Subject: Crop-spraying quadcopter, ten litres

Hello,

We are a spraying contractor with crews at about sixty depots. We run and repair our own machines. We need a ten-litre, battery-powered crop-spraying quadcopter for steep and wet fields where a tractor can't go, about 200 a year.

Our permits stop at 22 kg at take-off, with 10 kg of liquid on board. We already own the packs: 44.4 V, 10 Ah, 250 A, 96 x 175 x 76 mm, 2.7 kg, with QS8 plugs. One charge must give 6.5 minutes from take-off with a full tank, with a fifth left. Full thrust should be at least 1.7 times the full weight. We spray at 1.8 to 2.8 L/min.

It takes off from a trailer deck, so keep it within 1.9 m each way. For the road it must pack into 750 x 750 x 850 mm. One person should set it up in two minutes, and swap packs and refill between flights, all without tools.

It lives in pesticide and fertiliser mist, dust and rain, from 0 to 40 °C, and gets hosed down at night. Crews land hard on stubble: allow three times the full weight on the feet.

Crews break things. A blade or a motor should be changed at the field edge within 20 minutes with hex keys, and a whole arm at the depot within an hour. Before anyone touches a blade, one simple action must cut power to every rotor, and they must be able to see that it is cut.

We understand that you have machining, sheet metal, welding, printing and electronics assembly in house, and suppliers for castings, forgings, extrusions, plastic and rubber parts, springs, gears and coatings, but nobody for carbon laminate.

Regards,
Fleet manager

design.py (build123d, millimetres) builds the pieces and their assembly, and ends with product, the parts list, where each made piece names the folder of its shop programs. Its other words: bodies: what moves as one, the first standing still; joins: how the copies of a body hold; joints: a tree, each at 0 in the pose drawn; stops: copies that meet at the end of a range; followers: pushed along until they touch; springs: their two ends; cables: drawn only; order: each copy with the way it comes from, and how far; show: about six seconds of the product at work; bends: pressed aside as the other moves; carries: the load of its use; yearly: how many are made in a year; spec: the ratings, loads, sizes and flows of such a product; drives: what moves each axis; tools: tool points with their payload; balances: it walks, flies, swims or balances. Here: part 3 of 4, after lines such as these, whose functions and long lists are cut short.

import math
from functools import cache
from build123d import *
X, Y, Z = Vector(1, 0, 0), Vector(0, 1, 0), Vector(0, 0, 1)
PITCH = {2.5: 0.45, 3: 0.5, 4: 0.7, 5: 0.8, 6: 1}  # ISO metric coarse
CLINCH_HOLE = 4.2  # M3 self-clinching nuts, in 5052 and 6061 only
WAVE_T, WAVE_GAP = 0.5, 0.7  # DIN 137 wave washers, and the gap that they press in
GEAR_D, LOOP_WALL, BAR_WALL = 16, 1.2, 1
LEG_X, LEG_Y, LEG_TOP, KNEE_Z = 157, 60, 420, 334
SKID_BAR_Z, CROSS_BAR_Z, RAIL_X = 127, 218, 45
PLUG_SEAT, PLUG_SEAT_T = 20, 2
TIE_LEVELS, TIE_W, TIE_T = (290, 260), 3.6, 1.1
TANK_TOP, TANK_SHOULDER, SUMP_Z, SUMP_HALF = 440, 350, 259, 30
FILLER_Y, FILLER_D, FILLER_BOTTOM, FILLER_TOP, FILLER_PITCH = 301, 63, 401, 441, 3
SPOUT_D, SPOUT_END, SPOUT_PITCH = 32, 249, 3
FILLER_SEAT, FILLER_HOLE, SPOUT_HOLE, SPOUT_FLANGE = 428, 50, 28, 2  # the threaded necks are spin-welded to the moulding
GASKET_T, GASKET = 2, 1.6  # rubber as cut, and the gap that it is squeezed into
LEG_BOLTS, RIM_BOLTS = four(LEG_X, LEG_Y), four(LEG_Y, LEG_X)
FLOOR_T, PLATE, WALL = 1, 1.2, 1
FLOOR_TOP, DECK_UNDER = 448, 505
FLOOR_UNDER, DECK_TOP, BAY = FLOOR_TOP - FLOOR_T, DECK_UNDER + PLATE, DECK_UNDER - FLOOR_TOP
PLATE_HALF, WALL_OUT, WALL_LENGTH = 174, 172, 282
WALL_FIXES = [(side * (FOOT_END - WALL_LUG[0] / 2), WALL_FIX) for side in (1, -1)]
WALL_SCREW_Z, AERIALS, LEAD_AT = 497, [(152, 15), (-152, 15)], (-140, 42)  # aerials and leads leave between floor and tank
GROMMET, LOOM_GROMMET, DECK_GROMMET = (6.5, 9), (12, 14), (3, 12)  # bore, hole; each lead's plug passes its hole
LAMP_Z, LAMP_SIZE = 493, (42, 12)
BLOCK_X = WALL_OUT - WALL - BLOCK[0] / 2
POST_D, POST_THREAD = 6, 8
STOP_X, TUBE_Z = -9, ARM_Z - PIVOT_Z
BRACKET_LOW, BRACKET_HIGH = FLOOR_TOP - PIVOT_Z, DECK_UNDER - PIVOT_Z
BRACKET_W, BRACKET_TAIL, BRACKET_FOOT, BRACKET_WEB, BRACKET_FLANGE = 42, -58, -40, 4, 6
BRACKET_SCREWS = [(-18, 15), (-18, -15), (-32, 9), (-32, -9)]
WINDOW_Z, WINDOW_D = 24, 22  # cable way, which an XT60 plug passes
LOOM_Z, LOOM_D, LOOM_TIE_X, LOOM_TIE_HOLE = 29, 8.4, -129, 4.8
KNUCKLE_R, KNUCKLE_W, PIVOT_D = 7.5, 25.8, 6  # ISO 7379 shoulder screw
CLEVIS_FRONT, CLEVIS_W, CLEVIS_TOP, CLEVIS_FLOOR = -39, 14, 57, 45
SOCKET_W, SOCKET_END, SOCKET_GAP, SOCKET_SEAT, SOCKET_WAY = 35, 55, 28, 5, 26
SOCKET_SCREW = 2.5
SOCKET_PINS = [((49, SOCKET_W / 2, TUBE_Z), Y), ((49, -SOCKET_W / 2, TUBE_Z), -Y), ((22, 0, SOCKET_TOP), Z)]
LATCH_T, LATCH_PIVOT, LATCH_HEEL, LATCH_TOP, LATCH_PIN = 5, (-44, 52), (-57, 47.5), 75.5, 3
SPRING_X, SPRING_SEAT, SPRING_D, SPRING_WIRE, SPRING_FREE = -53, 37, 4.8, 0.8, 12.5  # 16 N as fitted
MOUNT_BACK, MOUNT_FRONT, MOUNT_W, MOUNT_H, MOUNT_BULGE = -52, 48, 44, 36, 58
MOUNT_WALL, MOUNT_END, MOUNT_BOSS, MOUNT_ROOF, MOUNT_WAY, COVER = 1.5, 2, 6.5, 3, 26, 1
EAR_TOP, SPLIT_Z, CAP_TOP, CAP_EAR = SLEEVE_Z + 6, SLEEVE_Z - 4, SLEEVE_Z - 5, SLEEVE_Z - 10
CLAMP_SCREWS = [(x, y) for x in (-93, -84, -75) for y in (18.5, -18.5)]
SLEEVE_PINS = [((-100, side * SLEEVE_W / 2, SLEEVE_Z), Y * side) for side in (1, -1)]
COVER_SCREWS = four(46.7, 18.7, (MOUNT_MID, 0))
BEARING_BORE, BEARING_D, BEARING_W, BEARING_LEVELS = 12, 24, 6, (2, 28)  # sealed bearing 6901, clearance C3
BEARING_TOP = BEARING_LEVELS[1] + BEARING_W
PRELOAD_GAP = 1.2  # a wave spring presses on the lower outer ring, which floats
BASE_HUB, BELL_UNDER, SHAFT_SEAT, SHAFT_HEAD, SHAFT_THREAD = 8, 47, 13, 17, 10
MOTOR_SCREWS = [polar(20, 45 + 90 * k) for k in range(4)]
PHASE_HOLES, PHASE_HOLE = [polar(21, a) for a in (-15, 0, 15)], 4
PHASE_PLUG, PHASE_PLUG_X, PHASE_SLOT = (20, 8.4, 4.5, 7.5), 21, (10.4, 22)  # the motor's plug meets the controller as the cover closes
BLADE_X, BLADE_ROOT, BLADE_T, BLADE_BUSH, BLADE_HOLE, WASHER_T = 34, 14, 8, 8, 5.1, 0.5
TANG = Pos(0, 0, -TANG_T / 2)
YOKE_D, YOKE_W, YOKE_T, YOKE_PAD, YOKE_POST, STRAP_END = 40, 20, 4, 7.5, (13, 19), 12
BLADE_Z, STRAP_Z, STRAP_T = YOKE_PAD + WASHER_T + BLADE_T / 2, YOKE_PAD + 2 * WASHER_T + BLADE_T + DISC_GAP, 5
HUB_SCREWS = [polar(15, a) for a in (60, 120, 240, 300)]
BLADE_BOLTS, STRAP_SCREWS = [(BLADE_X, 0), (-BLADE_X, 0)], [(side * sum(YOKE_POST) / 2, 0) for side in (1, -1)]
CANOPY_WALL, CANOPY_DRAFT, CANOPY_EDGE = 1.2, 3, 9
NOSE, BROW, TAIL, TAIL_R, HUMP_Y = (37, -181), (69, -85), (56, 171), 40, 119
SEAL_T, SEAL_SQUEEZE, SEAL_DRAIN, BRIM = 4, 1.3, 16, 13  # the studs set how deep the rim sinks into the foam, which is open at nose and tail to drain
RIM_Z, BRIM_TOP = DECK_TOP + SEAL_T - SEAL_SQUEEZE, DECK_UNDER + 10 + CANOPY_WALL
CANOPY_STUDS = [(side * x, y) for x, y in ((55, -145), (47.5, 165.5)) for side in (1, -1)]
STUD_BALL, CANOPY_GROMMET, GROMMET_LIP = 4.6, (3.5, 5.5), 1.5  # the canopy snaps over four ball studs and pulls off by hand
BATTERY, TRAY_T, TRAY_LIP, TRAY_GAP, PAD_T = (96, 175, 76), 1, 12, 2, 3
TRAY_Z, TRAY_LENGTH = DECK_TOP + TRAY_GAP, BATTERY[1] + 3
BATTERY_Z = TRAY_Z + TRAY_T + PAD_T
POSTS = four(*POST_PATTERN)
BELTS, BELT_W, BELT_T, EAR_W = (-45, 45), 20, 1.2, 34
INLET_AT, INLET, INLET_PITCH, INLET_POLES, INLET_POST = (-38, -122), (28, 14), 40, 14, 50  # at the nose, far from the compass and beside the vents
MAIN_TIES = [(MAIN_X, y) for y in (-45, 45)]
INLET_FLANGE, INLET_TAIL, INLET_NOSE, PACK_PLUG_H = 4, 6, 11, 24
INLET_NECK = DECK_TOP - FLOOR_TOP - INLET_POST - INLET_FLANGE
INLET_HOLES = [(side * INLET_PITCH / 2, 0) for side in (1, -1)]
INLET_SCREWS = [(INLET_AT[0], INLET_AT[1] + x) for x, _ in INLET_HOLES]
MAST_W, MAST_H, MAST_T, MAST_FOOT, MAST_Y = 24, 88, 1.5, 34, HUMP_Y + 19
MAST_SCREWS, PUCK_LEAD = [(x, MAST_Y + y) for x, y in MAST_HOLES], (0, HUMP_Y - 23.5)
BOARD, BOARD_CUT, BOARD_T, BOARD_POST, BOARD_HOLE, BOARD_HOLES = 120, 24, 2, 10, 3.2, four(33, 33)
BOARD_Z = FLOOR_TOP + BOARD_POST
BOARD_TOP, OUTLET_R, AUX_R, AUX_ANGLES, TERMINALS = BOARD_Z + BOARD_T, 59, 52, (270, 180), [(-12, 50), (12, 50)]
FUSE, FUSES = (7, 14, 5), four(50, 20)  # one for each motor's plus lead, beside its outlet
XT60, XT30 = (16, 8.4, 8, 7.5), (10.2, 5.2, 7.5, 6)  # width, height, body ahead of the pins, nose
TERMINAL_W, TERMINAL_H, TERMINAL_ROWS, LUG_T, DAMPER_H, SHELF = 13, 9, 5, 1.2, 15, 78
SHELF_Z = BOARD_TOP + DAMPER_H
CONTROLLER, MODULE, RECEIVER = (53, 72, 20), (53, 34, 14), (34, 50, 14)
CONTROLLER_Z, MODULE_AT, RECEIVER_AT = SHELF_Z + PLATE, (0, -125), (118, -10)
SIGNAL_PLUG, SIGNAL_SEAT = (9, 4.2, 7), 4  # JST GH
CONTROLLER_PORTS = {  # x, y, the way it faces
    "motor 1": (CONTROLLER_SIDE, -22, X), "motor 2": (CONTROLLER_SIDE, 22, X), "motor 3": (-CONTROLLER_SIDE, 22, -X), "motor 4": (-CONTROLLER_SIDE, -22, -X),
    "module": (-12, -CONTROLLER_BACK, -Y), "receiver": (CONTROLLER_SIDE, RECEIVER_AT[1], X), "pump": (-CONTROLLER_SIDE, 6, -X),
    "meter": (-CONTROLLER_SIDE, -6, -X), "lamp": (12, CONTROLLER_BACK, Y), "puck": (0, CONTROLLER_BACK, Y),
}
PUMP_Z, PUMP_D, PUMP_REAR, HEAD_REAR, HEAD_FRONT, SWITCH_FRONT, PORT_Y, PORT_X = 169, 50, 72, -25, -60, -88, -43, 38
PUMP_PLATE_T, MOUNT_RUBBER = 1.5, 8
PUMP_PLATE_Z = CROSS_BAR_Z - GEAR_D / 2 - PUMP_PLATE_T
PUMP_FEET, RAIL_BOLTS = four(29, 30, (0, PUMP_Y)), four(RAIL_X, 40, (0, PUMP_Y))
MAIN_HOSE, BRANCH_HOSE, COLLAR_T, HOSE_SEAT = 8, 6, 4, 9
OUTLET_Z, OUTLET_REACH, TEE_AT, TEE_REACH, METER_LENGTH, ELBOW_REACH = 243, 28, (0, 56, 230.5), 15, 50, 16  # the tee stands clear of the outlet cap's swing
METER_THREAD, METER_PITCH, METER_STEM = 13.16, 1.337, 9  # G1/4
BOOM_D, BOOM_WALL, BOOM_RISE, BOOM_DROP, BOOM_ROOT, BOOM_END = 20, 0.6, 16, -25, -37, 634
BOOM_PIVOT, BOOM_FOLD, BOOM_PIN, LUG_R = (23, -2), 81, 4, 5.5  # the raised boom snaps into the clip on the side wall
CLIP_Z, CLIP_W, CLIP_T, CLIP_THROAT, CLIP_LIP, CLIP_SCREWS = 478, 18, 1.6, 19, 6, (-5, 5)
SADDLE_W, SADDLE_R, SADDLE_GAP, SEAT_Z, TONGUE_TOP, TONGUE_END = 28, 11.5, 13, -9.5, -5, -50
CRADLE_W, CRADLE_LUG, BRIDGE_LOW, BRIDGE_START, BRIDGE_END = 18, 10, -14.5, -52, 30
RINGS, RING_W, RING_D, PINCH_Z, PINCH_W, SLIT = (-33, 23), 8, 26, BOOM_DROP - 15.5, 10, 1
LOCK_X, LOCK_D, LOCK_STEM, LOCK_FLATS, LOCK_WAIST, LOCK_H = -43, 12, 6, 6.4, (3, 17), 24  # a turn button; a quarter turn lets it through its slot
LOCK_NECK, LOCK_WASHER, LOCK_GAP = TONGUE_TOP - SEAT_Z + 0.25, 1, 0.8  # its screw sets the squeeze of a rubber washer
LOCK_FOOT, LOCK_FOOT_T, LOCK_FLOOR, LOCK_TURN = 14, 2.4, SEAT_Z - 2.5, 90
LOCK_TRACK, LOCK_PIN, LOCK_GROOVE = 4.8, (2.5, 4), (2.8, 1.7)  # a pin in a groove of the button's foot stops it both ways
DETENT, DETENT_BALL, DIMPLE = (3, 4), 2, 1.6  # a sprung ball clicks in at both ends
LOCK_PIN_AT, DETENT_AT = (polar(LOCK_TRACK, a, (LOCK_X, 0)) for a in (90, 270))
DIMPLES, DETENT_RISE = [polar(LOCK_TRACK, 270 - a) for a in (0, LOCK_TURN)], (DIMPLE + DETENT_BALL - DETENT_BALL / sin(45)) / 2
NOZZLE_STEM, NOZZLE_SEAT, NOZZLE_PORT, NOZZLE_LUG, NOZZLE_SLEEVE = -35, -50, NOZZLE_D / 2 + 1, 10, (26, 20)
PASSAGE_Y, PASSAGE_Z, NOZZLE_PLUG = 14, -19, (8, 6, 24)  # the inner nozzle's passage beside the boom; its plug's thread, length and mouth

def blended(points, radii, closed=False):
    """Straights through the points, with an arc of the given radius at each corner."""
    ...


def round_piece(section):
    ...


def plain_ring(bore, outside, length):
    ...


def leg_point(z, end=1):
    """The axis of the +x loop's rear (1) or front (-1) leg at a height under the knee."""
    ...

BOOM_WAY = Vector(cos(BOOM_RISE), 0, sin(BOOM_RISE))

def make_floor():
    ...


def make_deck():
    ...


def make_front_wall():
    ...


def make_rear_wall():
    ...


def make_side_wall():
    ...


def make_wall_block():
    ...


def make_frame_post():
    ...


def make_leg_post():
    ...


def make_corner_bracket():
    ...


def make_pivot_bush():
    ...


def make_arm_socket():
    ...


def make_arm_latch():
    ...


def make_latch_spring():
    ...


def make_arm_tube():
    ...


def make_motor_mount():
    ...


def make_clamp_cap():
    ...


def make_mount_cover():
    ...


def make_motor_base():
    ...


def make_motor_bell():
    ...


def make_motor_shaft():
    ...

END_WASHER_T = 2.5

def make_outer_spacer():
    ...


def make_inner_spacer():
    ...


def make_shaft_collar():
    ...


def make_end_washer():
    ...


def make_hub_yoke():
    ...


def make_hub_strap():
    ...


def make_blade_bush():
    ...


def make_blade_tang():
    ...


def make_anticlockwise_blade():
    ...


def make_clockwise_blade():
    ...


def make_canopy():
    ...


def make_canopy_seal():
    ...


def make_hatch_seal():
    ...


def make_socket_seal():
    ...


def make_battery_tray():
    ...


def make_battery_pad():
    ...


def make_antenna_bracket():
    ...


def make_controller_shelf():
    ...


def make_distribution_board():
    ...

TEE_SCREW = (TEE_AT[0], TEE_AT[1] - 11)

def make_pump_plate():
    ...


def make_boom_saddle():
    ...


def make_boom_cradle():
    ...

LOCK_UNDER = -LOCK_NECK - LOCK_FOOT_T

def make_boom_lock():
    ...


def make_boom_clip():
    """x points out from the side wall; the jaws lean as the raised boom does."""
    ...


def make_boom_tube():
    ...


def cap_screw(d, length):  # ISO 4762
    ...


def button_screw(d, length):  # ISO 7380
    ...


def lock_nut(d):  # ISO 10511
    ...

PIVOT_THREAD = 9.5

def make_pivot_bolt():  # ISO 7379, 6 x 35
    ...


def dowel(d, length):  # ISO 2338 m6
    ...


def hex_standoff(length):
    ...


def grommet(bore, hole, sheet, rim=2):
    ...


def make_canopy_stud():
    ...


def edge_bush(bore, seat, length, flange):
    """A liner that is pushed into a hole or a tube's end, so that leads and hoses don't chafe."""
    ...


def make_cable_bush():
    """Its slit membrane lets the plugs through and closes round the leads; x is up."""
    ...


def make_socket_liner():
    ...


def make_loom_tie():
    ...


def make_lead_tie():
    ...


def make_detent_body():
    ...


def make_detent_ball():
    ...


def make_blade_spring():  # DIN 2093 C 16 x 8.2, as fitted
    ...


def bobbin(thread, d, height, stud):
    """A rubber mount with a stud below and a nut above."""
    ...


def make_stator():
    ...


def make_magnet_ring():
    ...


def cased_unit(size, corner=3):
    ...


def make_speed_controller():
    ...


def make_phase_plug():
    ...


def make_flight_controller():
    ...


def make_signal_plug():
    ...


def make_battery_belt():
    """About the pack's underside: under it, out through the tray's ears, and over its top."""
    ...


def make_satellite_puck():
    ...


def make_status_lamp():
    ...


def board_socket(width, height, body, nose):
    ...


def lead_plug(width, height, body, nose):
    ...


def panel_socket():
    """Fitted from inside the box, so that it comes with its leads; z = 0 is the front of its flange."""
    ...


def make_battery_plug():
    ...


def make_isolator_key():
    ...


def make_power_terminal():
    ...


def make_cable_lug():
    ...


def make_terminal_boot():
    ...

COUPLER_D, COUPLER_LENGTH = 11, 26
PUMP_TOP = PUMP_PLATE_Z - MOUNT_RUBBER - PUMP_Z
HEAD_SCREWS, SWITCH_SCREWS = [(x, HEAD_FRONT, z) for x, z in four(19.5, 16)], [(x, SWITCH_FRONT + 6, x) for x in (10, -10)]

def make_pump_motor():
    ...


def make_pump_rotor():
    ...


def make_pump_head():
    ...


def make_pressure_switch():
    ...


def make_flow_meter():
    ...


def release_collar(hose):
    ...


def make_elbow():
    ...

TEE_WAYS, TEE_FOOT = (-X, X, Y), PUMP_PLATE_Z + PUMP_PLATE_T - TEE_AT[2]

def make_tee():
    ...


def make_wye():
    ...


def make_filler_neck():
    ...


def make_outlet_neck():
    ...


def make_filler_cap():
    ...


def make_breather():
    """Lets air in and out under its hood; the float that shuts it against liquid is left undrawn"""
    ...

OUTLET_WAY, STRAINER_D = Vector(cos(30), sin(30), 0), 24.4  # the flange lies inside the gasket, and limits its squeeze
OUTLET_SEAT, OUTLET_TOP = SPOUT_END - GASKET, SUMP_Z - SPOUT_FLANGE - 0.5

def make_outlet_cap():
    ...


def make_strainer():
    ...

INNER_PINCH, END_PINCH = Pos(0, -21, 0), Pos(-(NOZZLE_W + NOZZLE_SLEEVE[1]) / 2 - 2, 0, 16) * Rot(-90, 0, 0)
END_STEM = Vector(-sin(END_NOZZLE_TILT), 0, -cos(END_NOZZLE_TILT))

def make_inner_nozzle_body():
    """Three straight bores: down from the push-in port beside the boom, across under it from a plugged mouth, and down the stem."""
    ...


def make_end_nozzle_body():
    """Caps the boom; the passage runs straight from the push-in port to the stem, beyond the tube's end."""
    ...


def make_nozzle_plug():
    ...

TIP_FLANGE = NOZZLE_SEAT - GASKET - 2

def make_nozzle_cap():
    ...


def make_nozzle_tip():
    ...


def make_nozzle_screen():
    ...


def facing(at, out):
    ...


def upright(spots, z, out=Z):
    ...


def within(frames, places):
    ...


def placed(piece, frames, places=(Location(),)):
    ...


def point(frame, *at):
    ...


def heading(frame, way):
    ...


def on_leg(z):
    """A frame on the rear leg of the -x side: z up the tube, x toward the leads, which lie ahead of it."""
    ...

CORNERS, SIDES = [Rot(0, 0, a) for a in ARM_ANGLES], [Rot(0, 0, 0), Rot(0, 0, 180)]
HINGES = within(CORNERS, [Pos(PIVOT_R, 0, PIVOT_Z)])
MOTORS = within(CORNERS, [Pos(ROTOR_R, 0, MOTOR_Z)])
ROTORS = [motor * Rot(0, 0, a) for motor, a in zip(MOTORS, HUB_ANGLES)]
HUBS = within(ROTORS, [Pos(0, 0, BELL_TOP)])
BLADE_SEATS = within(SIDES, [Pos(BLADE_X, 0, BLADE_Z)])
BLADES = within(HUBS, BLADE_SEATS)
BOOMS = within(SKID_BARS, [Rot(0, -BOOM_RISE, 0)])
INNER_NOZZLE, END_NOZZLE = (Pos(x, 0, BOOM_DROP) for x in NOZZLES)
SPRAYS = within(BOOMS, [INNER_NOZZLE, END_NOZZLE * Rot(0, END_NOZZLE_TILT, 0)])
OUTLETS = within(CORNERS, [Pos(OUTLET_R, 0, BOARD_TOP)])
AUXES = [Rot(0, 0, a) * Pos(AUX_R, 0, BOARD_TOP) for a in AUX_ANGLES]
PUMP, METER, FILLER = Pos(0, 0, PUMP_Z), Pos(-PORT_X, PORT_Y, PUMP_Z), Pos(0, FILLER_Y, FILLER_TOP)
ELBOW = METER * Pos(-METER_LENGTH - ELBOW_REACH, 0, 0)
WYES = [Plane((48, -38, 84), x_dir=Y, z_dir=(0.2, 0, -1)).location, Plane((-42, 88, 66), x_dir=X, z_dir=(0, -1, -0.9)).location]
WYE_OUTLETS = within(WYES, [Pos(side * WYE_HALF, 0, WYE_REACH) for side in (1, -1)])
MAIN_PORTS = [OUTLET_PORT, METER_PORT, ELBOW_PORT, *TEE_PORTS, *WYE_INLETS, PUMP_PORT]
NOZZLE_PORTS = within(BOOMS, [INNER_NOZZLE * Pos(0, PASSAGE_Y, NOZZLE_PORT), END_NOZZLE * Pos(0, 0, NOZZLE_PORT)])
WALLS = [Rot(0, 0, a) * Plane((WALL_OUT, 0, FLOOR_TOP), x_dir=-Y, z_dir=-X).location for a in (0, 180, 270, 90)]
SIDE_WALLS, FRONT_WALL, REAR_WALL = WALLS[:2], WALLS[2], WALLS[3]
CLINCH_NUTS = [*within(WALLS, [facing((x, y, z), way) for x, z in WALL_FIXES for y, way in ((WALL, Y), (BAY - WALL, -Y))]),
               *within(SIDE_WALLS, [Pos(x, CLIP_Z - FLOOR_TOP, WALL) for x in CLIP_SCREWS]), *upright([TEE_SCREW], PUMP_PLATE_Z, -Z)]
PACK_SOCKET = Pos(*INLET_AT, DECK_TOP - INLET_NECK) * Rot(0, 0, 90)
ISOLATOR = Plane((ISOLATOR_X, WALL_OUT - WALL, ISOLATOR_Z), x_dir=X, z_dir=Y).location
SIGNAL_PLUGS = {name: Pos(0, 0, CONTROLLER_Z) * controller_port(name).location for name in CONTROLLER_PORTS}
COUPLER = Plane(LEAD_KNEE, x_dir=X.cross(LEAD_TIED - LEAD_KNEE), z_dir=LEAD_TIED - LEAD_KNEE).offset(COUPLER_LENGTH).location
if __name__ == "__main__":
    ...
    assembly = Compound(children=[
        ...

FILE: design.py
        *placed(make_leg_post(), upright(LEG_BOLTS, FLOOR_TOP + WALL)),  # Leg post
        *placed(button_screw(5, 40), upright(RIM_BOLTS, LEG_TOP - 1.2, -Z)),  # Rim screw
        *placed(plain_ring(5.3, PLUG_SEAT, 1.2), upright(RIM_BOLTS, LEG_TOP, -Z)),  # Rim washer
        *placed(lock_nut(5), upright(RIM_BOLTS, FLOOR_TOP + WALL)),  # Rim nut
        FILLER * make_filler_neck(),  # Filler neck-1
        Location() * make_outlet_neck(),  # Outlet neck-1
        Pos(0, 0, TANK_TOP) * make_breather(),  # Breather-1
        FILLER * make_filler_cap(),  # Filler cap-1
        FILLER * plain_ring(FILLER_D - 8, FILLER_D - 0.4, GASKET_T),  # Filler gasket-1
        Location() * make_outlet_cap(),  # Outlet cap-1
        Pos(0, 0, SPOUT_END - GASKET) * plain_ring(SPOUT_D - 7, SPOUT_D - 0.8, GASKET_T),  # Outlet gasket-1
        Pos(0, 0, OUTLET_SEAT) * make_strainer(),  # Strainer-1
        Pos(0, 0, FLOOR_UNDER) * make_floor(),  # Floor-1
        Pos(0, 0, DECK_UNDER) * make_deck(),  # Deck-1
        FRONT_WALL * make_front_wall(),  # Front wall-1
        REAR_WALL * make_rear_wall(),  # Rear wall-1
        *placed(make_side_wall(), SIDE_WALLS),  # Side wall
        *placed(button_screw(3, 6), WALLS, [facing((x, -FLOOR_T, z), -Y) for x, z in WALL_FIXES]),  # Foot screw
        *placed(button_screw(3, 6), WALLS, [facing((x, BAY + PLATE, z), Y) for x, z in WALL_FIXES]),  # Lug screw
        *placed(make_boom_clip(), SIDES, [Pos(WALL_OUT, 0, CLIP_Z)]),  # Boom clip
        *placed(button_screw(3, 6), SIDES, [facing((WALL_OUT + CLIP_T, y, CLIP_Z), X) for y in CLIP_SCREWS]),  # Clip screw
        *placed(make_wall_block(), SIDES, [Pos(BLOCK_X, 0, DECK_UNDER)]),  # Wall block
        *placed(button_screw(3, 8), SIDES, [facing((WALL_OUT, 0, WALL_SCREW_Z), X)]),  # Wall screw
        *placed(button_screw(3, 6), SIDES, [Pos(BLOCK_X, 0, DECK_TOP)]),  # Block screw
        *placed(make_frame_post(), upright(POSTS, FLOOR_TOP)),  # Frame post
        *placed(button_screw(3, 8), upright(POSTS, FLOOR_UNDER, -Z)),  # Post screw
        *placed(grommet(*GROMMET, FLOOR_T), upright(AERIALS, FLOOR_UNDER)),  # Grommet
        Pos(*LEAD_AT, FLOOR_UNDER) * grommet(*LOOM_GROMMET, FLOOR_T),  # Loom grommet-1
        Pos(*PUCK_LEAD, DECK_UNDER) * grommet(*DECK_GROMMET, PLATE),  # Deck grommet-1
        *placed(make_loom_tie(), HINGES, [Pos(LOOM_TIE_X, 0, BRACKET_LOW)]),  # Loom tie
        *placed(make_lead_tie(), upright(MAIN_TIES, FLOOR_TOP), [Rot(0, 0, 90)]),  # Lead tie
        *placed(make_corner_bracket(), HINGES),  # Corner bracket
        *placed(button_screw(4, 6), HINGES, upright(BRACKET_SCREWS, BRACKET_LOW - FLOOR_T, -Z)),  # Floor screw
        *placed(button_screw(4, 6), within(HINGES, upright(BRACKET_SCREWS, BRACKET_HIGH + PLATE)) + upright(LEG_BOLTS, DECK_TOP)),  # Deck screw
        *placed(make_cable_bush(), HINGES, [Plane((STOP_X - BRACKET_WEB, 0, WINDOW_Z), x_dir=Z, z_dir=-X).location]),  # Cable bush
        *placed(make_pivot_bush(), HINGES, [facing(way * (KNUCKLE_W / 2), way) for way in (Y, -Y)]),  # Pivot bush
        *placed(make_pivot_bolt(), HINGES, [facing((0, SOCKET_W / 2, 0), Y)]),  # Pivot bolt
        *placed(lock_nut(5), HINGES, [facing((0, -SOCKET_W / 2, 0), -Y)]),  # Pivot nut
        *placed(make_arm_latch(), HINGES),  # Arm latch
        *placed(dowel(LATCH_PIN, CLEVIS_W), HINGES, [facing((LATCH_PIVOT[0], -CLEVIS_W / 2, LATCH_PIVOT[1]), Y)]),  # Latch pin
        *placed(make_latch_spring(), HINGES, [Pos(SPRING_X, 0, SPRING_SEAT)]),  # Latch spring
        *placed(make_arm_socket(), HINGES),  # Arm socket
        *placed(make_socket_liner(), HINGES, [facing((STOP_X + 0.1, 0, TUBE_Z), X)]),  # Socket liner
        *placed(button_screw(SOCKET_SCREW, 4), HINGES, [facing(*pin) for pin in SOCKET_PINS]),  # Socket screw
        *placed(make_arm_tube(), HINGES, [Pos(SOCKET_SEAT, 0, TUBE_Z)]),  # Arm tube
        *placed(make_motor_mount(), MOTORS),  # Motor mount
        *placed(make_clamp_cap(), MOTORS),  # Clamp cap
        *placed(cap_screw(3, 12), MOTORS, upright(CLAMP_SCREWS, CAP_EAR, -Z)),  # Clamp screw
        *placed(button_screw(3, 8), MOTORS, [facing(*pin) for pin in SLEEVE_PINS]),  # Sleeve screw
        *placed(make_mount_cover(), MOTORS, [Pos(0, 0, -MOUNT_H - COVER)]),  # Mount cover
        *placed(button_screw(3, 6), MOTORS, upright(COVER_SCREWS, -MOUNT_H - COVER, -Z)),  # Cover screw
        *placed(make_speed_controller(), MOTORS, [Pos(0, 0, -MOUNT_H)]),  # Speed controller
        *placed(make_motor_base(), MOTORS),  # Motor base
        *placed(button_screw(4, 10), MOTORS, upright(MOTOR_SCREWS, -MOUNT_ROOF, -Z)),  # Motor screw
        *placed(plain_ring(3.1, PHASE_HOLE + 0.04, BASE_HUB), MOTORS, upright(PHASE_HOLES, 0)),  # Lead grommet
        *placed(make_phase_plug(), MOTORS, [Pos(PHASE_PLUG_X, 0, 0) * Rot(0, 0, 90)]),  # Phase plug
        *placed(make_stator(), MOTORS),  # Stator
        *placed(plain_ring(16.4, BEARING_D, BEARING_W), MOTORS, [Pos(0, 0, z) for z in BEARING_LEVELS]),  # Bearing outer ring
        *placed(plain_ring(BEARING_BORE, 15.8, BEARING_W), MOTORS, [Pos(0, 0, z) for z in BEARING_LEVELS]),  # Bearing inner ring
        *placed(plain_ring(20.5, BEARING_D - 0.4, PRELOAD_GAP), MOTORS, [Pos(0, 0, BEARING_LEVELS[0] + BEARING_W)]),  # Preload spring
        *placed(make_outer_spacer(), MOTORS, [Pos(0, 0, BEARING_LEVELS[0] + BEARING_W + PRELOAD_GAP)]),  # Outer spacer
        *placed(make_inner_spacer(), MOTORS, [Pos(0, 0, BEARING_LEVELS[0] + BEARING_W)]),  # Inner spacer
        *placed(make_shaft_collar(), MOTORS, [Pos(0, 0, BEARING_TOP)]),  # Shaft collar
        *placed(make_end_washer(), MOTORS, [Pos(0, 0, BEARING_LEVELS[0] - END_WASHER_T)]),  # End washer
        *placed(button_screw(5, 12), MOTORS, upright([(0, 0)], BEARING_LEVELS[0] - END_WASHER_T, -Z)),  # End screw
        *placed(make_motor_shaft(), ROTORS),  # Motor shaft
        *placed(make_motor_bell(), ROTORS),  # Motor bell
        *placed(make_magnet_ring(), ROTORS),  # Magnet ring
        *placed(make_hub_yoke(), HUBS),  # Hub yoke
        *placed(cap_screw(3, 10), HUBS, upright(HUB_SCREWS, YOKE_T)),  # Hub screw
        *placed(make_hub_strap(), HUBS, [Pos(0, 0, STRAP_Z)]),  # Hub strap
        *placed(button_screw(3, 12), HUBS, upright(STRAP_SCREWS, STRAP_Z + STRAP_T)),  # Strap screw
        *placed(button_screw(5, 25), HUBS, upright(BLADE_BOLTS, STRAP_Z + STRAP_T)),  # Blade bolt
        *placed(make_blade_bush(), HUBS, upright(BLADE_BOLTS, YOKE_PAD)),  # Blade bush
        *placed(plain_ring(8.4, 16, WASHER_T), BLADES, [facing(way * (BLADE_T / 2), way) for way in (-Z, Z)]),  # Blade washer
        *placed(make_blade_spring(), BLADES, [Pos(0, 0, BLADE_T / 2 + WASHER_T)]),  # Blade spring
        *placed(make_anticlockwise_blade(), HUBS[1::2], BLADE_SEATS),  # Anticlockwise blade
        *placed(make_clockwise_blade(), HUBS[::2], BLADE_SEATS),  # Clockwise blade
        *placed(make_blade_tang(), BLADES, [TANG]),  # Blade tang
        Location() * make_canopy(),  # Canopy-1
        *placed(make_canopy_seal(), [Pos(0, 0, DECK_TOP), Pos(0, 0, DECK_TOP + SEAL_T) * Rot(0, 180, 0)]),  # Canopy seal
        *placed(make_canopy_stud(), upright(CANOPY_STUDS, DECK_TOP)),  # Canopy stud
        *placed(grommet(*CANOPY_GROMMET, CANOPY_WALL, 1.25), upright(CANOPY_STUDS, BRIM_TOP - CANOPY_WALL)),  # Canopy grommet
        Pos(0, 0, DECK_TOP) * make_hatch_seal(),  # Hatch seal-1
        *placed(plain_ring(3.2, 7, TRAY_GAP), upright(POSTS, DECK_TOP)),  # Tray spacer
        Pos(0, 0, TRAY_Z) * make_battery_tray(),  # Battery tray-1
        *placed(button_screw(3, 10), upright(POSTS, TRAY_Z + TRAY_T)),  # Tray screw
        Pos(0, 0, TRAY_Z + TRAY_T) * make_battery_pad(),  # Battery pad-1
        Pos(0, 0, BATTERY_Z) * cased_unit(BATTERY, 8),  # Battery-1
        *placed(make_battery_belt(), [Pos(0, y, BATTERY_Z) for y in BELTS]),  # Battery belt
        *placed(hex_standoff(INLET_POST), upright(INLET_SCREWS, FLOOR_TOP)),  # Socket standoff
        PACK_SOCKET * panel_socket(),  # Battery socket-1
        PACK_SOCKET * make_socket_seal(),  # Socket seal-1
        PACK_SOCKET * Pos(0, 0, INLET_NECK) * make_battery_plug(),  # Battery plug-1
        ISOLATOR * panel_socket(),  # Isolator socket-1
        ISOLATOR * Pos(0, 0, INLET_NECK) * make_isolator_key(),  # Isolator key-1
        *placed(button_screw(3, 10), within([PACK_SOCKET, ISOLATOR * Pos(0, 0, WALL)], upright(INLET_HOLES, 0))),  # Flange screw
        *placed(button_screw(3, 8), upright(MAST_SCREWS, DECK_TOP + MAST_T)),  # Fitting screw
        *placed(lock_nut(3), upright(CANOPY_STUDS + MAST_SCREWS, DECK_UNDER, -Z) + within([ISOLATOR], upright(INLET_HOLES, -INLET_FLANGE, -Z))),  # Fitting nut
        *placed(round_piece([(1.5, -0.9), (CLINCH_HOLE / 2, -0.9), (CLINCH_HOLE / 2, 0), (3.15, 0), (3.15, 1.5), (1.5, 1.5)]), CLINCH_NUTS),  # Clinch nut
        Pos(0, MAST_Y, DECK_TOP) * make_antenna_bracket(),  # Antenna bracket-1
        Pos(0, HUMP_Y, DECK_TOP + MAST_H) * make_satellite_puck(),  # Satellite puck-1
        *placed(hex_standoff(BOARD_POST), upright(BOARD_HOLES, FLOOR_TOP)),  # Board standoff
        *placed(button_screw(3, 6), upright(BOARD_HOLES + INLET_SCREWS, FLOOR_UNDER, -Z)),  # Standoff screw
        Pos(0, 0, BOARD_Z) * make_distribution_board(),  # Distribution board-1
        *placed(board_socket(*XT60), OUTLETS),  # Motor socket
        *placed(lead_plug(*XT60), OUTLETS),  # Motor plug
        *placed(board_socket(*XT30), AUXES),  # Service socket
        *placed(lead_plug(*XT30), AUXES),  # Service plug
        *placed(cased_unit(FUSE, 1), upright(FUSES, BOARD_TOP)),  # Board fuse

        *placed(make_power_terminal(), upright(TERMINALS, BOARD_TOP)),  # Power terminal
        *placed(make_cable_lug(), upright(TERMINALS, BOARD_TOP + TERMINAL_H)),  # Cable lug
        *placed(button_screw(6, 8), upright(TERMINALS, BOARD_TOP + TERMINAL_H + LUG_T)),  # Terminal screw
        *placed(make_terminal_boot(), upright(TERMINALS, BOARD_TOP)),  # Terminal boot
        *placed(bobbin(3, 8, DAMPER_H, 6), upright(BOARD_HOLES, BOARD_TOP)),  # Damper
        Pos(0, 0, SHELF_Z) * make_controller_shelf(),  # Controller shelf-1
        *placed(button_screw(3, 6), upright(BOARD_HOLES, CONTROLLER_Z)),  # Shelf screw
        Pos(0, 0, CONTROLLER_Z) * make_flight_controller(),  # Flight controller-1
        *placed(make_signal_plug(), SIGNAL_PLUGS.values()),  # Signal plug
        Pos(*MODULE_AT, FLOOR_TOP) * cased_unit(MODULE),  # Power module-1
        Pos(*RECEIVER_AT, FLOOR_TOP) * cased_unit(RECEIVER),  # Receiver-1
        Plane((0, WALL_OUT - WALL, LAMP_Z), x_dir=X, z_dir=Y).location * make_status_lamp(),  # Status lamp-1
        Pos(0, 0, PUMP_PLATE_Z) * make_pump_plate(),  # Pump plate-1
        *placed(button_screw(4, 25), upright(RAIL_BOLTS, CROSS_BAR_Z + GEAR_D / 2)),  # Rail bolt
        *placed(lock_nut(4), upright(RAIL_BOLTS, PUMP_PLATE_Z, -Z)),  # Rail nut
        *placed(bobbin(4, 12, MOUNT_RUBBER, 6), upright(PUMP_FEET, PUMP_PLATE_Z - MOUNT_RUBBER)),  # Pump foot
        *placed(button_screw(4, 6), upright(PUMP_FEET, PUMP_PLATE_Z + PUMP_PLATE_T)),  # Pump screw
        PUMP * make_pump_motor(),  # Pump motor-1
        PUMP * make_pump_rotor(),  # Pump rotor-1
        PUMP * make_pump_head(),  # Pump head-1
        PUMP * make_pressure_switch(),  # Pressure switch-1
        *placed(cap_screw(3, 40), [PUMP], [facing(at, -Y) for at in HEAD_SCREWS]),  # Head screw
        *placed(button_screw(3, 30), [PUMP], [facing(at, -Y) for at in SWITCH_SCREWS]),  # Switch screw
        METER * make_flow_meter(),  # Flow meter-1
        METER * facing((METER_STEM, 0, 0), X) * plain_ring(6.5, METER_THREAD - 0.6, GASKET_T),  # Meter gasket-1
        ELBOW * make_elbow(),  # Elbow-1
        Pos(TEE_AT) * make_tee(),  # Tee-1
        Pos(*TEE_SCREW, PUMP_PLATE_Z + PUMP_PLATE_T + 3) * button_screw(3, 8),  # Tee screw-1
        *placed(make_wye(), WYES),  # Wye
        *placed(release_collar(MAIN_HOSE), MAIN_PORTS),  # Main collar
        *placed(release_collar(BRANCH_HOSE), WYE_OUTLETS),  # Branch collar
        *placed(make_boom_saddle(), BOOMS),  # Boom saddle
        *placed(button_screw(4, 30), BOOMS, [facing((SADDLE_R, 0, 0), X)]),  # Saddle bolt
        *placed(lock_nut(4), BOOMS, [Plane((-SADDLE_R, 0, 0), x_dir=Y, z_dir=-X).location]),  # Saddle nut
        *placed(make_boom_cradle(), BOOMS),  # Boom cradle
        *placed(cap_screw(4, 35), BOOMS, [facing((BOOM_PIVOT[0], SADDLE_W / 2, BOOM_PIVOT[1]), Y)]),  # Boom bolt
        *placed(lock_nut(4), BOOMS, [facing((BOOM_PIVOT[0], -SADDLE_W / 2, BOOM_PIVOT[1]), -Y)]),  # Boom nut
        *placed(plain_ring(4.3, 9, 0.8), BOOMS, [facing((BOOM_PIVOT[0], side * CRADLE_LUG / 2, BOOM_PIVOT[1]), Y * side) for side in (1, -1)]),  # Boom washer
        *placed(plain_ring(4.3, 9, WAVE_T), BOOMS, [facing((BOOM_PIVOT[0], side * (SADDLE_GAP / 2 - WAVE_GAP), BOOM_PIVOT[1]), Y * side) for side in (1, -1)]),  # Boom spring
        *placed(make_boom_lock(), BOOMS, [Pos(LOCK_X, 0, LOCK_FLOOR - LOCK_UNDER)]),  # Boom lock
        *placed(dowel(*LOCK_PIN), BOOMS, [Pos(*LOCK_PIN_AT, BRIDGE_LOW)]),  # Lock pin
        *placed(make_detent_body(), BOOMS, [Pos(*DETENT_AT, LOCK_FLOOR)]),  # Detent body
        *placed(make_detent_ball(), BOOMS, [Pos(*DETENT_AT, LOCK_FLOOR + DETENT_RISE - DETENT_BALL / 2)]),  # Detent ball
        *placed(plain_ring(3.2, 6, LOCK_WASHER), BOOMS, upright([(LOCK_X, 0)], BRIDGE_LOW - LOCK_GAP)),  # Lock washer
        *placed(button_screw(3, 10), BOOMS, upright([(LOCK_X, 0)], BRIDGE_LOW - LOCK_GAP, -Z)),  # Lock screw
        *placed(cap_screw(3, 10), BOOMS, [facing((x, -PINCH_W / 2, PINCH_Z), -Y) for x in RINGS]),  # Pinch screw
        *placed(make_boom_tube(), BOOMS, [Pos(0, 0, BOOM_DROP)]),  # Boom tube
        *placed(edge_bush(14, BOOM_D - 2 * BOOM_WALL, 6, BOOM_D), BOOMS, [facing((BOOM_ROOT, 0, BOOM_DROP), -X)]),  # Hose bush
        *placed(make_inner_nozzle_body(), BOOMS, [INNER_NOZZLE]),  # Inner nozzle body
        *placed(make_end_nozzle_body(), BOOMS, [END_NOZZLE]),  # End nozzle body
        *placed(button_screw(3, 10), BOOMS, within([INNER_NOZZLE * INNER_PINCH, END_NOZZLE * END_PINCH], [Pos(0, 0, NOZZLE_LUG / 2)])),  # Nozzle screw
        *placed(release_collar(BRANCH_HOSE), NOZZLE_PORTS),  # Nozzle collar
        *placed(make_nozzle_plug(), BOOMS, [INNER_NOZZLE * facing((0, NOZZLE_PLUG[2], PASSAGE_Z), Y)]),  # Blanking screw
        *placed(make_nozzle_screen(), SPRAYS),  # Nozzle screen
        *placed(plain_ring(13, 19, GASKET_T), SPRAYS, [Pos(0, 0, NOZZLE_SEAT - GASKET)]),  # Nozzle gasket
        *placed(make_nozzle_tip(), SPRAYS),  # Nozzle tip
        *placed(make_nozzle_cap(), SPRAYS),  # Nozzle cap
    ])


# The product

def copies(name, count, first=1):
    return [f"{name}-{k}" for k in range(first, first + count)]


def share(name, index, each=1):
    """The copies of a piece that belong to one arm, boom or blade."""
    return copies(name, each, index * each + 1)


def one(name, index=0):
    return f"{name}-{index + 1}"


def pairs(first, second, how):
    return [[a, second[k * len(second) // len(first)], how] for k, a in enumerate(first)]


def put(names, way, travel=60):
    return {"put": [names] if isinstance(names, str) else names, "from": way, "travel": travel}


def group(name, first, *steps):
    return {"group": name, "steps": [{"put": [first]}, *steps]}


def thread(d, start, end, male=False, pitch=None):
    start, end = ((0, 0, at) if isinstance(at, (int, float)) else at for at in (start, end))
    return {"male": male, "d": d, "pitch": pitch or PITCH[d], "from": start, "to": end}


def unit(name, finish, material, grams, *threads):
    return {"bought": name, "finish": finish, "material": material, "grams": grams, **({"threads": threads} if threads else {})}


def nozzle_unit(name, down, lug, *threads):
    return unit(f"{name} for a 20 mm boom, 6 mm push-in inlet with collet and O-ring", BLACK, "PP", 19, *threads,
                thread(20, down * -NOZZLE_STEM, down * -NOZZLE_SEAT, True, 1.5), thread(3, point(lug, 0, 0, -SLIT / 2), point(lug, 0, 0, -NOZZLE_LUG / 2 - 2)))


def standoff_unit(length, grams):
    ends = [(0, length)] if length < 2 * POST_THREAD else [(0, POST_THREAD), (length, length - POST_THREAD)]
    return unit(f"hexagon standoff M3 x {length}, female both ends", "aluminium", ALLOY, grams, *[thread(3, *end) for end in ends])


ALLOY, STRONG, SHEET, STAINLESS = "aluminium 6061-T6", "aluminium 7075-T6", "aluminium 5052-H32", "stainless steel 304"
A2 = {"material": STAINLESS, "finish": "stainless steel"}
RED, DARK, BLACK, BLUE = "#b5202e anodised aluminium", "#26282b anodised aluminium", "black plastic", "#1f4fd0 plastic"
MOTOR_KIT = "frameless outer-rotor brushless motor 8118, 36N42P, 100 rpm/V, 44.4 V, 25 A rated, 50 A peak"
PUMP_UNIT = "brushless pump motor 44 V 60 W, IP67, with driver and eccentric"
PLUNGER = "press-fit ball plunger 3 x 4, 3 N"
MADE = {
    (ALLOY, "#33363a paint"): ("Skid loop", "Skid bar", "Cross bar", "Pump rail", "Leg plug", "Bolt sleeve"),
    (ALLOY, RED): ("Corner bracket", "Arm socket", "Arm latch", "Motor mount", "Clamp cap", "Motor base", "Motor bell", "Hub yoke", "Hub strap",
                   "Boom saddle", "Boom cradle", "Boom lock"),
    (ALLOY, DARK): ("Tank spacer", "Mount cover", "Pump plate", "Controller shelf"),
    (ALLOY, "aluminium"): ("Wall block", "Frame post", "Leg post", "Outer spacer", "Inner spacer", "Shaft collar"),
    (STRONG, DARK): ("Floor", "Deck", "Arm tube", "Boom tube"),
    (STRONG, "aluminium"): ("Blade tang",),
    (SHEET, DARK): ("Front wall", "Rear wall", "Side wall", "Battery tray", "Antenna bracket"),
    ("stainless steel 303", "stainless steel"): ("Motor shaft", "End washer", "Blade bush"),
    (STAINLESS, "stainless steel"): ("Latch spring",),
    ("phosphor bronze", "bronze"): ("Pivot bush",),
    ("HDPE", "#e9ece8 plastic"): ("Tank",),
    ("ASA", "white plastic"): ("Canopy",),
    ("ASA", BLACK): ("Boom clip",),
    ("PA6-GF30", "#2b2d30 plastic"): ("Anticlockwise blade", "Clockwise blade"),
    ("foam", "black rubber"): ("Canopy seal", "Hatch seal", "Socket seal", "Battery pad"),
    ("FR4", "green plastic"): ("Distribution board",),
}
STANDARD = {
    "ISO4762 M3x10": ("Hub screw", "Pinch screw"), "ISO4762 M3x12": ("Clamp screw",), "ISO4762 M4x35": ("Boom bolt",), "ROD M5x50": ("Leg screw",),
    "ISO4762 M3x40": ("Head screw",), "ISO7380 M3x30": ("Switch screw",), "ISO7380 M2.5x4": ("Socket screw",),
    "ISO7380 M3x6": ("Cover screw", "Shelf screw", "Block screw", "Foot screw", "Lug screw", "Clip screw", "Standoff screw"),
    "ISO7380 M3x8": ("Wall screw", "Post screw", "Sleeve screw", "Fitting screw", "Tee screw"),
    "ISO7380 M3x10": ("Nozzle screw", "Tray screw", "Flange screw", "Lock screw"), "ISO7380 M3x12": ("Strap screw",), "ISO7380 M4x6": ("Pump screw", "Floor screw", "Deck screw"),
    "ISO7380 M4x10": ("Motor screw",), "ISO7380 M4x25": ("Rail bolt",), "ISO7380 M4x30": ("Saddle bolt",), "ISO7380 M6x8": ("Terminal screw",),
    "ISO7380 M5x12": ("End screw",), "ISO7380 M5x25": ("Blade bolt",), "ISO7380 M5x40": ("Rim screw",),
    "ISO10511 M3": ("Fitting nut",), "ISO10511 M4": ("Rail nut", "Saddle nut", "Boom nut"), "ISO7040 M5": ("Rim nut", "Pivot nut"),
    "ISO2338 3x14": ("Latch pin",), "ISO2338 2.5x4": ("Lock pin",), "NYLON M4": ("Boom washer",), "BEARING 6901": ("Bearing outer ring", "Bearing inner ring"),
    "DIN137 M4": ("Boom spring",),  # a wave washer drawn flat
    "CLINCH M3": ("Clinch nut",),
}
UNITS = {
    "Rim washer": unit("mudguard washer 5.3 x 20 x 1.2, A2", "stainless steel", STAINLESS, 2.8),
    "Pivot bolt": unit("shoulder screw ISO 7379, 6 x 35, M5, A2", "stainless steel", STAINLESS, 12, thread(5, -SOCKET_W, -SOCKET_W - PIVOT_THREAD, True)),
    "Canopy stud": unit("ball stud 4.6 on a hexagon post, M3 x 6, A2", "stainless steel", STAINLESS, 2.4, thread(3, 0, -6, True)),
    "Canopy grommet": unit("ball stud grommet 3.5 x 5.5, 25 N to pull off", "white rubber", "rubber EPDM", 0.2),
    "Board standoff": standoff_unit(BOARD_POST, 0.5),
    "Socket standoff": standoff_unit(INLET_POST, 3.2),
    "Tray spacer": unit("spacer ring 3.2 x 7 x 2", "aluminium", ALLOY, 0.2),
    "Blade washer": unit("nylon shim washer 8.4 x 16 x 0.5", "white plastic", "PA6", 0.1),
    "Preload spring": unit("wave spring for a 24 mm bearing, 2 mm free, 30 N at 1.2", "stainless steel", "stainless spring steel 301", 0.3),  # drawn flat
    "Detent body": unit(PLUNGER, "stainless steel", STAINLESS, 0.12),
    "Detent ball": unit(PLUNGER, "stainless steel", "stainless steel 420", 0.03),
    "Blade spring": unit("pair of disc springs DIN 2093 C 16 x 8.2 x 0.4, 140 N at 1.2", "stainless steel", "stainless spring steel 301", 0.9),
    "Lock washer": unit("rubber washer 3.2 x 6 x 1", "black rubber", "rubber EPDM", 0.03),
    "Grommet": unit("cable grommet 6.5 x 9", "black rubber", "rubber EPDM", 0.4),
    "Loom grommet": unit("cable grommet 12 x 14", "black rubber", "rubber EPDM", 0.6),
    "Deck grommet": unit("slit sealing grommet 3 x 12", "black rubber", "rubber EPDM", 0.8),
    "Cable bush": unit("ribbed push-in cable bush 20 x 22 with slit membrane", BLACK, "TPE", 0.8),
    "Socket liner": unit("ribbed push-in cable bush 23.6 x 26, rounded lips", BLACK, "PA6", 1.4),
    "Loom tie": unit("push-mount stand-off cable tie for a 4.8 hole", BLACK, "PA6", 0.9),
    "Lead tie": unit("push-mount stand-off cable tie for a 4.8 hole, tall", BLACK, "PA6", 1.2),
    "Cable tie": unit("cable tie 3.6 x 100, weatherproof", BLACK, "PA6", 0.4),
    "Lead grommet": unit("sleeve grommet 3.1 x 4 x 8", "black rubber", "rubber EPDM", 0.1),
    "Hose bush": unit("tube end grommet 14 x 18.8", "black rubber", "rubber EPDM", 1),
    "Damper": unit("rubber bobbin mount 8 x 15, M3", "black rubber", "rubber NR", 2, thread(3, 0, -6, True), thread(3, DAMPER_H, DAMPER_H - 7)),
    "Pump foot": unit("rubber bobbin mount 12 x 8, M4", "black rubber", "rubber NR", 3, thread(4, 0, -6, True), thread(4, MOUNT_RUBBER, 2)),
    "Stator": unit(MOTOR_KIT, "copper", "copper", 290),
    "Magnet ring": unit(MOTOR_KIT, "black paint", "mild steel S235", 160),
    "Speed controller": unit("potted brushless speed controller 12S 80 A with current limit", BLACK, "PA6", 70),
    "Battery": unit("lithium polymer pack 44.4 V 10 Ah 25C with protection board, thermistor and indicator", "#3a4a66 plastic", "PVC", 2700),
    "Battery belt": {**unit("hook-and-loop webbing strap 20 x 400", "black fabric", "fabric", 8), "flexible": True},
    "Battery socket": unit("anti-spark panel socket QS8, 110 A, 300 A peak", BLACK, "PA6", 18),
    "Battery plug": unit("anti-spark plug QS8, 110 A, 300 A peak", BLACK, "PA6", 16),
    "Isolator socket": unit("anti-spark panel socket QS8, 110 A, 300 A peak", BLACK, "PA6", 18),
    "Isolator key": unit("anti-spark arming plug QS8 with bridged poles, 110 A, 300 A peak", BLACK, "PA6", 20),
    "Phase plug": unit("keyed three-pole motor plug MR60, 60 A peak", "yellow plastic", "PA6", 4),
    "Signal plug": unit("latching plug JST GH, 1 A", "white plastic", "PA6", 0.2),
    "Pump coupler": unit("keyed in-line plug and socket, 7 poles, 5 A, IP67", BLACK, "PA6", 6),  # drawn mated
    "Terminal boot": unit("insulating hood for an M6 ring lug", "black rubber", "rubber EPDM", 1.7),
    "Motor socket": unit("board socket XT60PW-F, 60 A", "yellow plastic", "PA6", 4),
    "Motor plug": unit("plug XT60-M, 60 A", "yellow plastic", "PA6", 3.5),
    "Service socket": unit("board socket XT30PW-F, 15 A", "yellow plastic", "PA6", 1.3),
    "Service plug": unit("plug XT30-M, 15 A", "yellow plastic", "PA6", 1),
    "Board fuse": unit("surface-mount board fuse 80 A, 75 V DC, 2 kA breaking capacity", "white plastic", "PA6", 1.2),
    "Power terminal": unit("press-fit board power terminal M6, 13 x 13, 25 pins, 250 A", "brass", "brass C360", 12, thread(6, TERMINAL_H, 1)),
    "Cable lug": unit("ring lug 10 mm2, M6", "copper", "copper", 3),
    "Flight controller": unit("flight controller 5 V 2 W with inertial unit and barometer", BLACK, "ABS", 60),
    "Power module": unit("power module 12S to 5 V 3 A with voltage sensor", BLACK, "ABS", 35),
    "Receiver": unit("radio receiver 2.4 GHz 5 V 0.5 W", BLACK, "ABS", 17),
    "Satellite puck": unit("satellite receiver and compass 5 V 0.5 W", BLACK, "ABS", 30),
    "Status lamp": unit("sealed three-colour LED status lamp 5 V 0.5 W", "clear", "PC", 8),
    "Pump motor": unit(PUMP_UNIT, BLACK, "PA6-GF30", 190, *[thread(4, (x, y, PUMP_TOP), (x, y, PUMP_TOP - 6)) for x, y in PUMP_FEET],
                       *[thread(3, (x, HEAD_REAR, z), (x, HEAD_REAR + 8, z)) for x, _, z in HEAD_SCREWS]),
    "Pump rotor": unit(PUMP_UNIT, "steel", "mild steel S235", 88),
    "Pump head": unit("diaphragm pump head with check valves, 5 L/min, 3.5 bar, 8 mm push-in inlet, G1/4 outlet", "#b4bab8 plastic", "PP", 75,
                      thread(METER_THREAD, (-PORT_X, PORT_Y, 0), (METER_STEM + GASKET - PORT_X, PORT_Y, 0), pitch=METER_PITCH),
                      *[thread(3, (x, HEAD_FRONT, z), (x, HEAD_FRONT + 10, z)) for x, _, z in SWITCH_SCREWS]),
    "Pressure switch": unit("pump pressure switch 4 bar, 48 V 5 A", BLACK, "PP", 22),
    "Flow meter": unit("in-line turbine flow meter 0.3 to 6 L/min, 5 V, G1/4 to 8 mm push-in", "white plastic", "acetal (POM)", 14,
                       thread(METER_THREAD, (0, 0, 0), (METER_STEM, 0, 0), True, METER_PITCH)),
    "Meter gasket": unit("flat gasket 6.5 x 12.6 x 2 FKM", "black rubber", "rubber FKM", 0.3),
    "Elbow": unit("push-in stem elbow 8 mm", "white plastic", "acetal (POM)", 6),
    "Tee": unit("push-in tee 8 mm with foot", BLACK, "acetal (POM)", 9),
    "Wye": unit("push-in Y piece 8 mm to 2 x 6 mm", BLACK, "acetal (POM)", 7),
    "Main collar": unit("push-in release collar 8 mm", BLUE, "acetal (POM)", 0.6),
    "Branch collar": unit("push-in release collar 6 mm", BLUE, "acetal (POM)", 0.5),
    "Nozzle collar": unit("push-in release collar 6 mm, black", BLACK, "acetal (POM)", 0.5),
    "Blanking screw": unit("taper blanking screw M8 x 1, with sealant", BLACK, "PP", 0.3, thread(NOZZLE_PLUG[0], 0, -NOZZLE_PLUG[1], True, 1)),
    "Breather": unit("spin-weld two-way tank breather with roll-over float", "white plastic", "HDPE", 3),
    "Filler neck": unit("spin-weld tank neck, 63 mm thread", "white plastic", "HDPE", 13, thread(FILLER_D, 0, FILLER_SEAT - FILLER_TOP, True, FILLER_PITCH)),
    "Outlet neck": unit("spin-weld tank neck, 32 mm thread", "white plastic", "HDPE", 6, thread(SPOUT_D, SPOUT_END, SUMP_Z - SPOUT_FLANGE, True, SPOUT_PITCH)),
    "Filler cap": unit("canister cap 63 mm", "#1880e0 plastic", "PP", 18, thread(FILLER_D, -12, GASKET, pitch=FILLER_PITCH)),
    "Filler gasket": unit("flat gasket 55 x 62.6 x 2 FKM", "black rubber", "rubber FKM", 2.5),
    "Outlet cap": unit("tank outlet cap 32 mm with 8 mm push-in port", BLACK, "PP", 11, thread(SPOUT_D, OUTLET_TOP, OUTLET_SEAT, pitch=SPOUT_PITCH)),
    "Outlet gasket": unit("flat gasket 25 x 31.2 x 2 FKM", "black rubber", "rubber FKM", 1.2),
    "Strainer": unit("thimble strainer 21 x 22, 50 mesh", "stainless steel", "stainless steel 316", 3),
    "Inner nozzle body": nozzle_unit("clamp-on nozzle body", -Z, INNER_PINCH,
                                     thread(NOZZLE_PLUG[0], (0, NOZZLE_PLUG[2], PASSAGE_Z), (0, NOZZLE_PLUG[2] - NOZZLE_PLUG[1] - 1, PASSAGE_Z), pitch=1)),
    "End nozzle body": nozzle_unit("clamp-on end nozzle body", END_STEM, END_PINCH),
    "Nozzle screen": unit("nozzle screen 50 mesh with drip valve", BLUE, "PP", 1),
    "Nozzle gasket": unit("flat gasket 13 x 19 x 2 FKM", "black rubber", "rubber FKM", 0.5),
    "Nozzle tip": unit("flat fan tip 120-02", "#e0662a plastic", "acetal (POM)", 2),  # 0.8 L/min at 3 bar
    "Nozzle cap": unit("nozzle cap M20 x 1.5", "#12a86e plastic", "PP", 8, thread(20, NOZZLE_STEM + 1, TIP_FLANGE, pitch=1.5)),
}
pieces = {name: {"folder": name.lower().replace(" ", "_"), "material": material, "finish": finish} for (material, finish), names in MADE.items() for name in names}
pieces |= {name: {"bought": size, **(A2 if size.startswith(("ISO", "ROD")) else {})} for size, names in STANDARD.items() for name in names} | UNITS
pieces["Boom clip"]["flexible"] = True

LOOPS, WALL_NAMES = copies("Skid loop", 2), [*copies("Side wall", 2), "Front wall-1", "Rear wall-1"]
# Every screw in a tapped metal hole is set with thread locker; it is listed only where nothing else locks the screw
joins = [
    *pairs(copies("Skid bar", 2), LOOPS, "weld"), *pairs(copies("Leg plug", 4), LOOPS, "weld"),  # TIG
    *pairs(copies("Bolt sleeve", 2), copies("Skid bar", 2), "weld"), *pairs(copies("Bolt sleeve", 4, 3), copies("Pump rail", 2), "weld"),
    *pairs(copies("Cable tie", 2), LOOPS[1:], "tie"),
    *[[bar, other, "weld"] for bar in copies("Cross bar", 2) for other in LOOPS + copies("Pump rail", 2)],
    *pairs(["Filler neck-1", "Outlet neck-1", "Breather-1"], ["Tank-1"], "weld"),  # spin welds
    *pairs(copies("Clinch nut", 16), WALL_NAMES, "press"), *pairs(copies("Clinch nut", 4, 17), WALL_NAMES[:2], "press"), ["Clinch nut-21", "Pump plate-1", "press"],
    *pairs(copies("Grommet", 2) + copies("Loom tie", 4) + copies("Lead tie", 2) + ["Loom grommet-1"], ["Floor-1"], "snap"), ["Deck grommet-1", "Deck-1", "snap"],
    *pairs(copies("Canopy grommet", 4), ["Canopy-1"], "snap"), *pairs(copies("Canopy grommet", 4), copies("Canopy stud", 4), "snap"),
    *pairs(copies("Motor socket", 4) + copies("Service socket", 2) + copies("Board fuse", 4), ["Distribution board-1"], "solder"), *pairs(copies("Power terminal", 2), ["Distribution board-1"], "press"),
    *pairs(copies("Terminal boot", 2), copies("Power terminal", 2), "glue"),  # filled with neutral silicone
    # Plugs hold by their sprung contacts, and the belts by hook and loop
    *pairs(copies("Motor plug", 4), copies("Motor socket", 4), "press"), *pairs(copies("Service plug", 2), copies("Service socket", 2), "press"),
    *pairs(copies("Signal plug", len(SIGNAL_PLUGS)), ["Flight controller-1"], "press"), *pairs(copies("Phase plug", 4), copies("Speed controller", 4), "press"),
    ["Battery plug-1", "Battery socket-1", "press"], ["Isolator key-1", "Isolator socket-1", "press"], *pairs(copies("Battery belt", 2), ["Battery-1"], "tie"),
    ["Flight controller-1", "Controller shelf-1", "glue"], ["Power module-1", "Floor-1", "glue"], ["Receiver-1", "Floor-1", "glue"],  # adhesive pads
    ["Satellite puck-1", "Antenna bracket-1", "glue"], ["Status lamp-1", "Rear wall-1", "glue"],
    *pairs(copies("Canopy seal", 2) + ["Hatch seal-1"], ["Deck-1"], "glue"), ["Socket seal-1", "Battery socket-1", "glue"], ["Battery pad-1", "Battery tray-1", "glue"],
    # Stems and hoses hold by the collet and O-ring of a push-in port, and each collar is captive in its fitting
    ["Elbow-1", "Flow meter-1", "press"],
    *pairs(copies("Main collar", 9), ["Outlet cap-1", "Flow meter-1", "Elbow-1", *["Tee-1"] * 3, "Wye-1", "Wye-2", "Pump head-1"], "press"),
    *pairs(copies("Branch collar", 4), copies("Wye", 2), "press"),
]
bodies = {"frame": ["Floor-1"], "pump shaft": ["Pump rotor-1"], "filler cap": ["Filler cap-1"]}
joints = [
    {"name": "pump", "type": "hinge", "on": "frame", "moves": "pump shaft", "at": PUMP.position, "axis": Y},
    {"name": "filler", "type": "screw", "on": "frame", "moves": "filler cap", "at": FILLER.position, "axis": Z, "pitch": FILLER_PITCH, "range": [0, 1530], "comes_out": True},
]
drives = [{"joint": "pump", "by": ["Pump motor-1", "Pump rotor-1"], "rated": 0.15, "peak": 0.3, "speed": 18000}]
stops, springs, followers = [], [], []


def plug_in(name):
    return put(one("Signal plug", list(SIGNAL_PLUGS).index(name)), CONTROLLER_PORTS[name][2], 8)


order = [
    group("ladder", "Cross bar-1", put(copies("Pump rail", 2), -Y), put("Cross bar-2", -Y), put(copies("Bolt sleeve", 4, 3), Z)),
    *[group(f"skid {k + 1}", one("Skid loop", k), put(one("Skid bar", k), heading(side, leg_point(0, 0) - leg_point(KNEE_Z, 0)).normalized(), 30),
            put(share("Leg plug", k, 2), Z), put(one("Bolt sleeve", k), heading(side, BOOM_WAY))) for k, side in enumerate(SIDES)],
    {"put": ["@ladder"]}, put("@skid 1", X), put("@skid 2", -X),
    group("tee", "Tee-1", *[put(one("Main collar", 3 + k), way) for k, way in enumerate(TEE_WAYS)]),
    {"group": "pump", "steps": [
        {"put": ["Pump motor-1", "Pump rotor-1"]}, put("Pump head-1", -Y), put(copies("Head screw", 4), -Y), put("Pressure switch-1", -Y),
        put(copies("Switch screw", 2), -Y), put("Meter gasket-1", -X), put("Flow meter-1", -X), put("Main collar-2", -X), put("Elbow-1", -X),
        put("Main collar-3", Z), put("Main collar-9", X), put(copies("Pump foot", 4), Z), group("pump plate", "Pump plate-1", put("Clinch nut-21", -Z)), put("@pump plate", Z),
        put(copies("Pump screw", 4), Z), put("@tee", Z), put("Tee screw-1", Z)]},
    put("@pump", -Z), put(copies("Rail bolt", 4), Z), put(copies("Rail nut", 4), -Z, 20),
    group("tank", "Tank-1", put(["Filler neck-1", "Breather-1"], Z), put("Outlet neck-1", -Z), put("Outlet gasket-1", -Z), put("Strainer-1", -Z), put("Outlet cap-1", -Z), put("Main collar-1", OUTLET_WAY),
          put(copies("Tank spacer", 8), Z), put("Filler gasket-1", Z), put("Filler cap-1", Z)),
    put("@tank", Z, 200),
    *[group(f"wall {k + 1}", wall, put(share("Clinch nut", k, 4)[::2], Z, 10), put(share("Clinch nut", k, 4)[1::2], -Z, 10),
            *[put(share("Clinch nut", 8 + k, 2) + [one("Wall block", k)], heading(seat, Z)), put([one("Wall screw", k), one("Boom clip", k)], heading(seat, -Z)),
              put(share("Clip screw", k, 2), heading(seat, -Z))] * (k < 2)) for k, (wall, seat) in enumerate(zip(WALL_NAMES, WALLS))],
    group("floor", "Floor-1", put(copies("Corner bracket", 4) + copies("Frame post", 4) + copies("Board standoff", 4) + copies("Socket standoff", 2), Z),
          put(copies("Floor screw", 16) + copies("Post screw", 4) + copies("Standoff screw", 6), -Z), put(copies("Grommet", 2) + copies("Loom tie", 4) + copies("Lead tie", 2) + ["Loom grommet-1"], Z),
          *[put(one("Pivot bush", 2 * k + n), heading(hinge, way), 15) for k, hinge in enumerate(HINGES) for n, way in enumerate((Y, -Y))],
          *[{"put": [one("Cable bush", k)], "path": [heading(hinge, X * -10), heading(hinge, Y * 50), Z * 60]} for k, hinge in enumerate(HINGES)],
          *[put(f"@wall {k + 1}", Z) for k in range(4)], put(copies("Foot screw", 8), -Z)),
    *[group(f"leg post {k + 1}", one("Leg post", k), put(one("Leg screw", k), -Z)) for k in range(4)],
    put("@floor", Z), *[put(f"@leg post {k + 1}", Z) for k in range(4)],
    put(copies("Rim washer", 4), -Z, 130), put(copies("Rim screw", 4), -Z, 130), put(copies("Rim nut", 4), Z),
    group("board", "Distribution board-1", put(copies("Motor socket", 4) + copies("Service socket", 2) + copies("Board fuse", 4) + copies("Power terminal", 2), Z)),
    put("@board", Z), put(copies("Damper", 4), Z),
    # The pack's socket, the isolator's socket and the two lugs are one finished harness.
    put(["Isolator socket-1", "Status lamp-1"], -Y, 20), put("Battery socket-1", Z), put(copies("Flange screw", 2), Z), put("Socket seal-1", Z),
    put(copies("Flange screw", 2, 3), Y), put(copies("Fitting nut", 2, 7), -Y, 10),
    put(copies("Cable lug", 2), Z), put(copies("Terminal screw", 2), Z), put(copies("Terminal boot", 2), Z),
    put("Controller shelf-1", Z), put(copies("Shelf screw", 4), Z), put(["Flight controller-1", "Power module-1", "Receiver-1"], Z),
    *[put(one("Service plug", k), heading(aux, X), 10) for k, aux in enumerate(AUXES)],
    *map(plug_in, ("module", "receiver", "pump", "meter", "lamp")), put("Pump coupler-1", -X), {"put": copies("Cable tie", 2), "in_place": "tied"},
]
# The box is closed once the arms are on and plugged in; only the puck's lead is plugged in through the hatch.
closing = [
    group("deck", "Deck-1", put(["Antenna bracket-1", "Hatch seal-1", *copies("Canopy stud", 4)], Z), put(copies("Fitting screw", 2), Z, 20),
          put(copies("Fitting nut", 6), -Z), put(["Deck grommet-1", *copies("Canopy seal", 2)], Z), put("Satellite puck-1", Z)),
    put("@deck", Z), put(copies("Deck screw", 20) + copies("Lug screw", 8) + copies("Block screw", 2), Z), plug_in("puck"),
    put(copies("Tray spacer", 4), Z), put("Battery tray-1", Z), put(copies("Tray screw", 4), Z), put("Battery pad-1", Z),
]
propellers = []


def run(body, corners, radius, frame=Location()):
    """Points and directions of a cable that is bent round the corners."""
    edges = blended([point(frame, *c) for c in corners], [0, *[radius] * (len(corners) - 2), 0])
    stations = [(edge, t) for edge in edges for t in ((0, 0.5) if edge.geom_type == GeomType.CIRCLE and edge.length > radius else (0,))]
    return [[body, edge @ t, edge % t] for edge, t in stations + [(edges[-1], 1)]]


def cable(d, finish, *runs):
    return {"d": d, "finish": finish, "through": [station for part in runs for station in part]}


def from_plug(name, reach):
    """The back of a signal plug, and a corner straight ahead of it."""
    return [point(SIGNAL_PLUGS[name], 0, 0, SIGNAL_PLUG[2] + ahead) for ahead in (0, reach)]


def under_the_wall(x, y, out):
    """Slants through a grommet of the floor, and runs out over the tank's rim."""
    side = math.copysign(1, x)
    return [(x - side * 12, y, FLOOR_TOP + 18), (x + side * 2, y, TANK_TOP + 2.5), (side * out, y, TANK_TOP + 2.5)]


def to_the_coupler(shift):
    return [*under_the_wall(LEAD_AT[0], LEAD_AT[1] + shift, 181), *[point(COUPLER, shift, 0, -back) for back in (COUPLER_LENGTH, COUPLER_LENGTH / 2)]]


def down_the_leg(d, shift, beside):
    return [point(COUPLER, shift, 0, COUPLER_LENGTH / 2), *[point(on_leg(z), (GEAR_D + d) / 2 + 0.1, beside, 0) for z in (TIE_LEVELS[0] + 12, TIE_LEVELS[1] - 15)]]
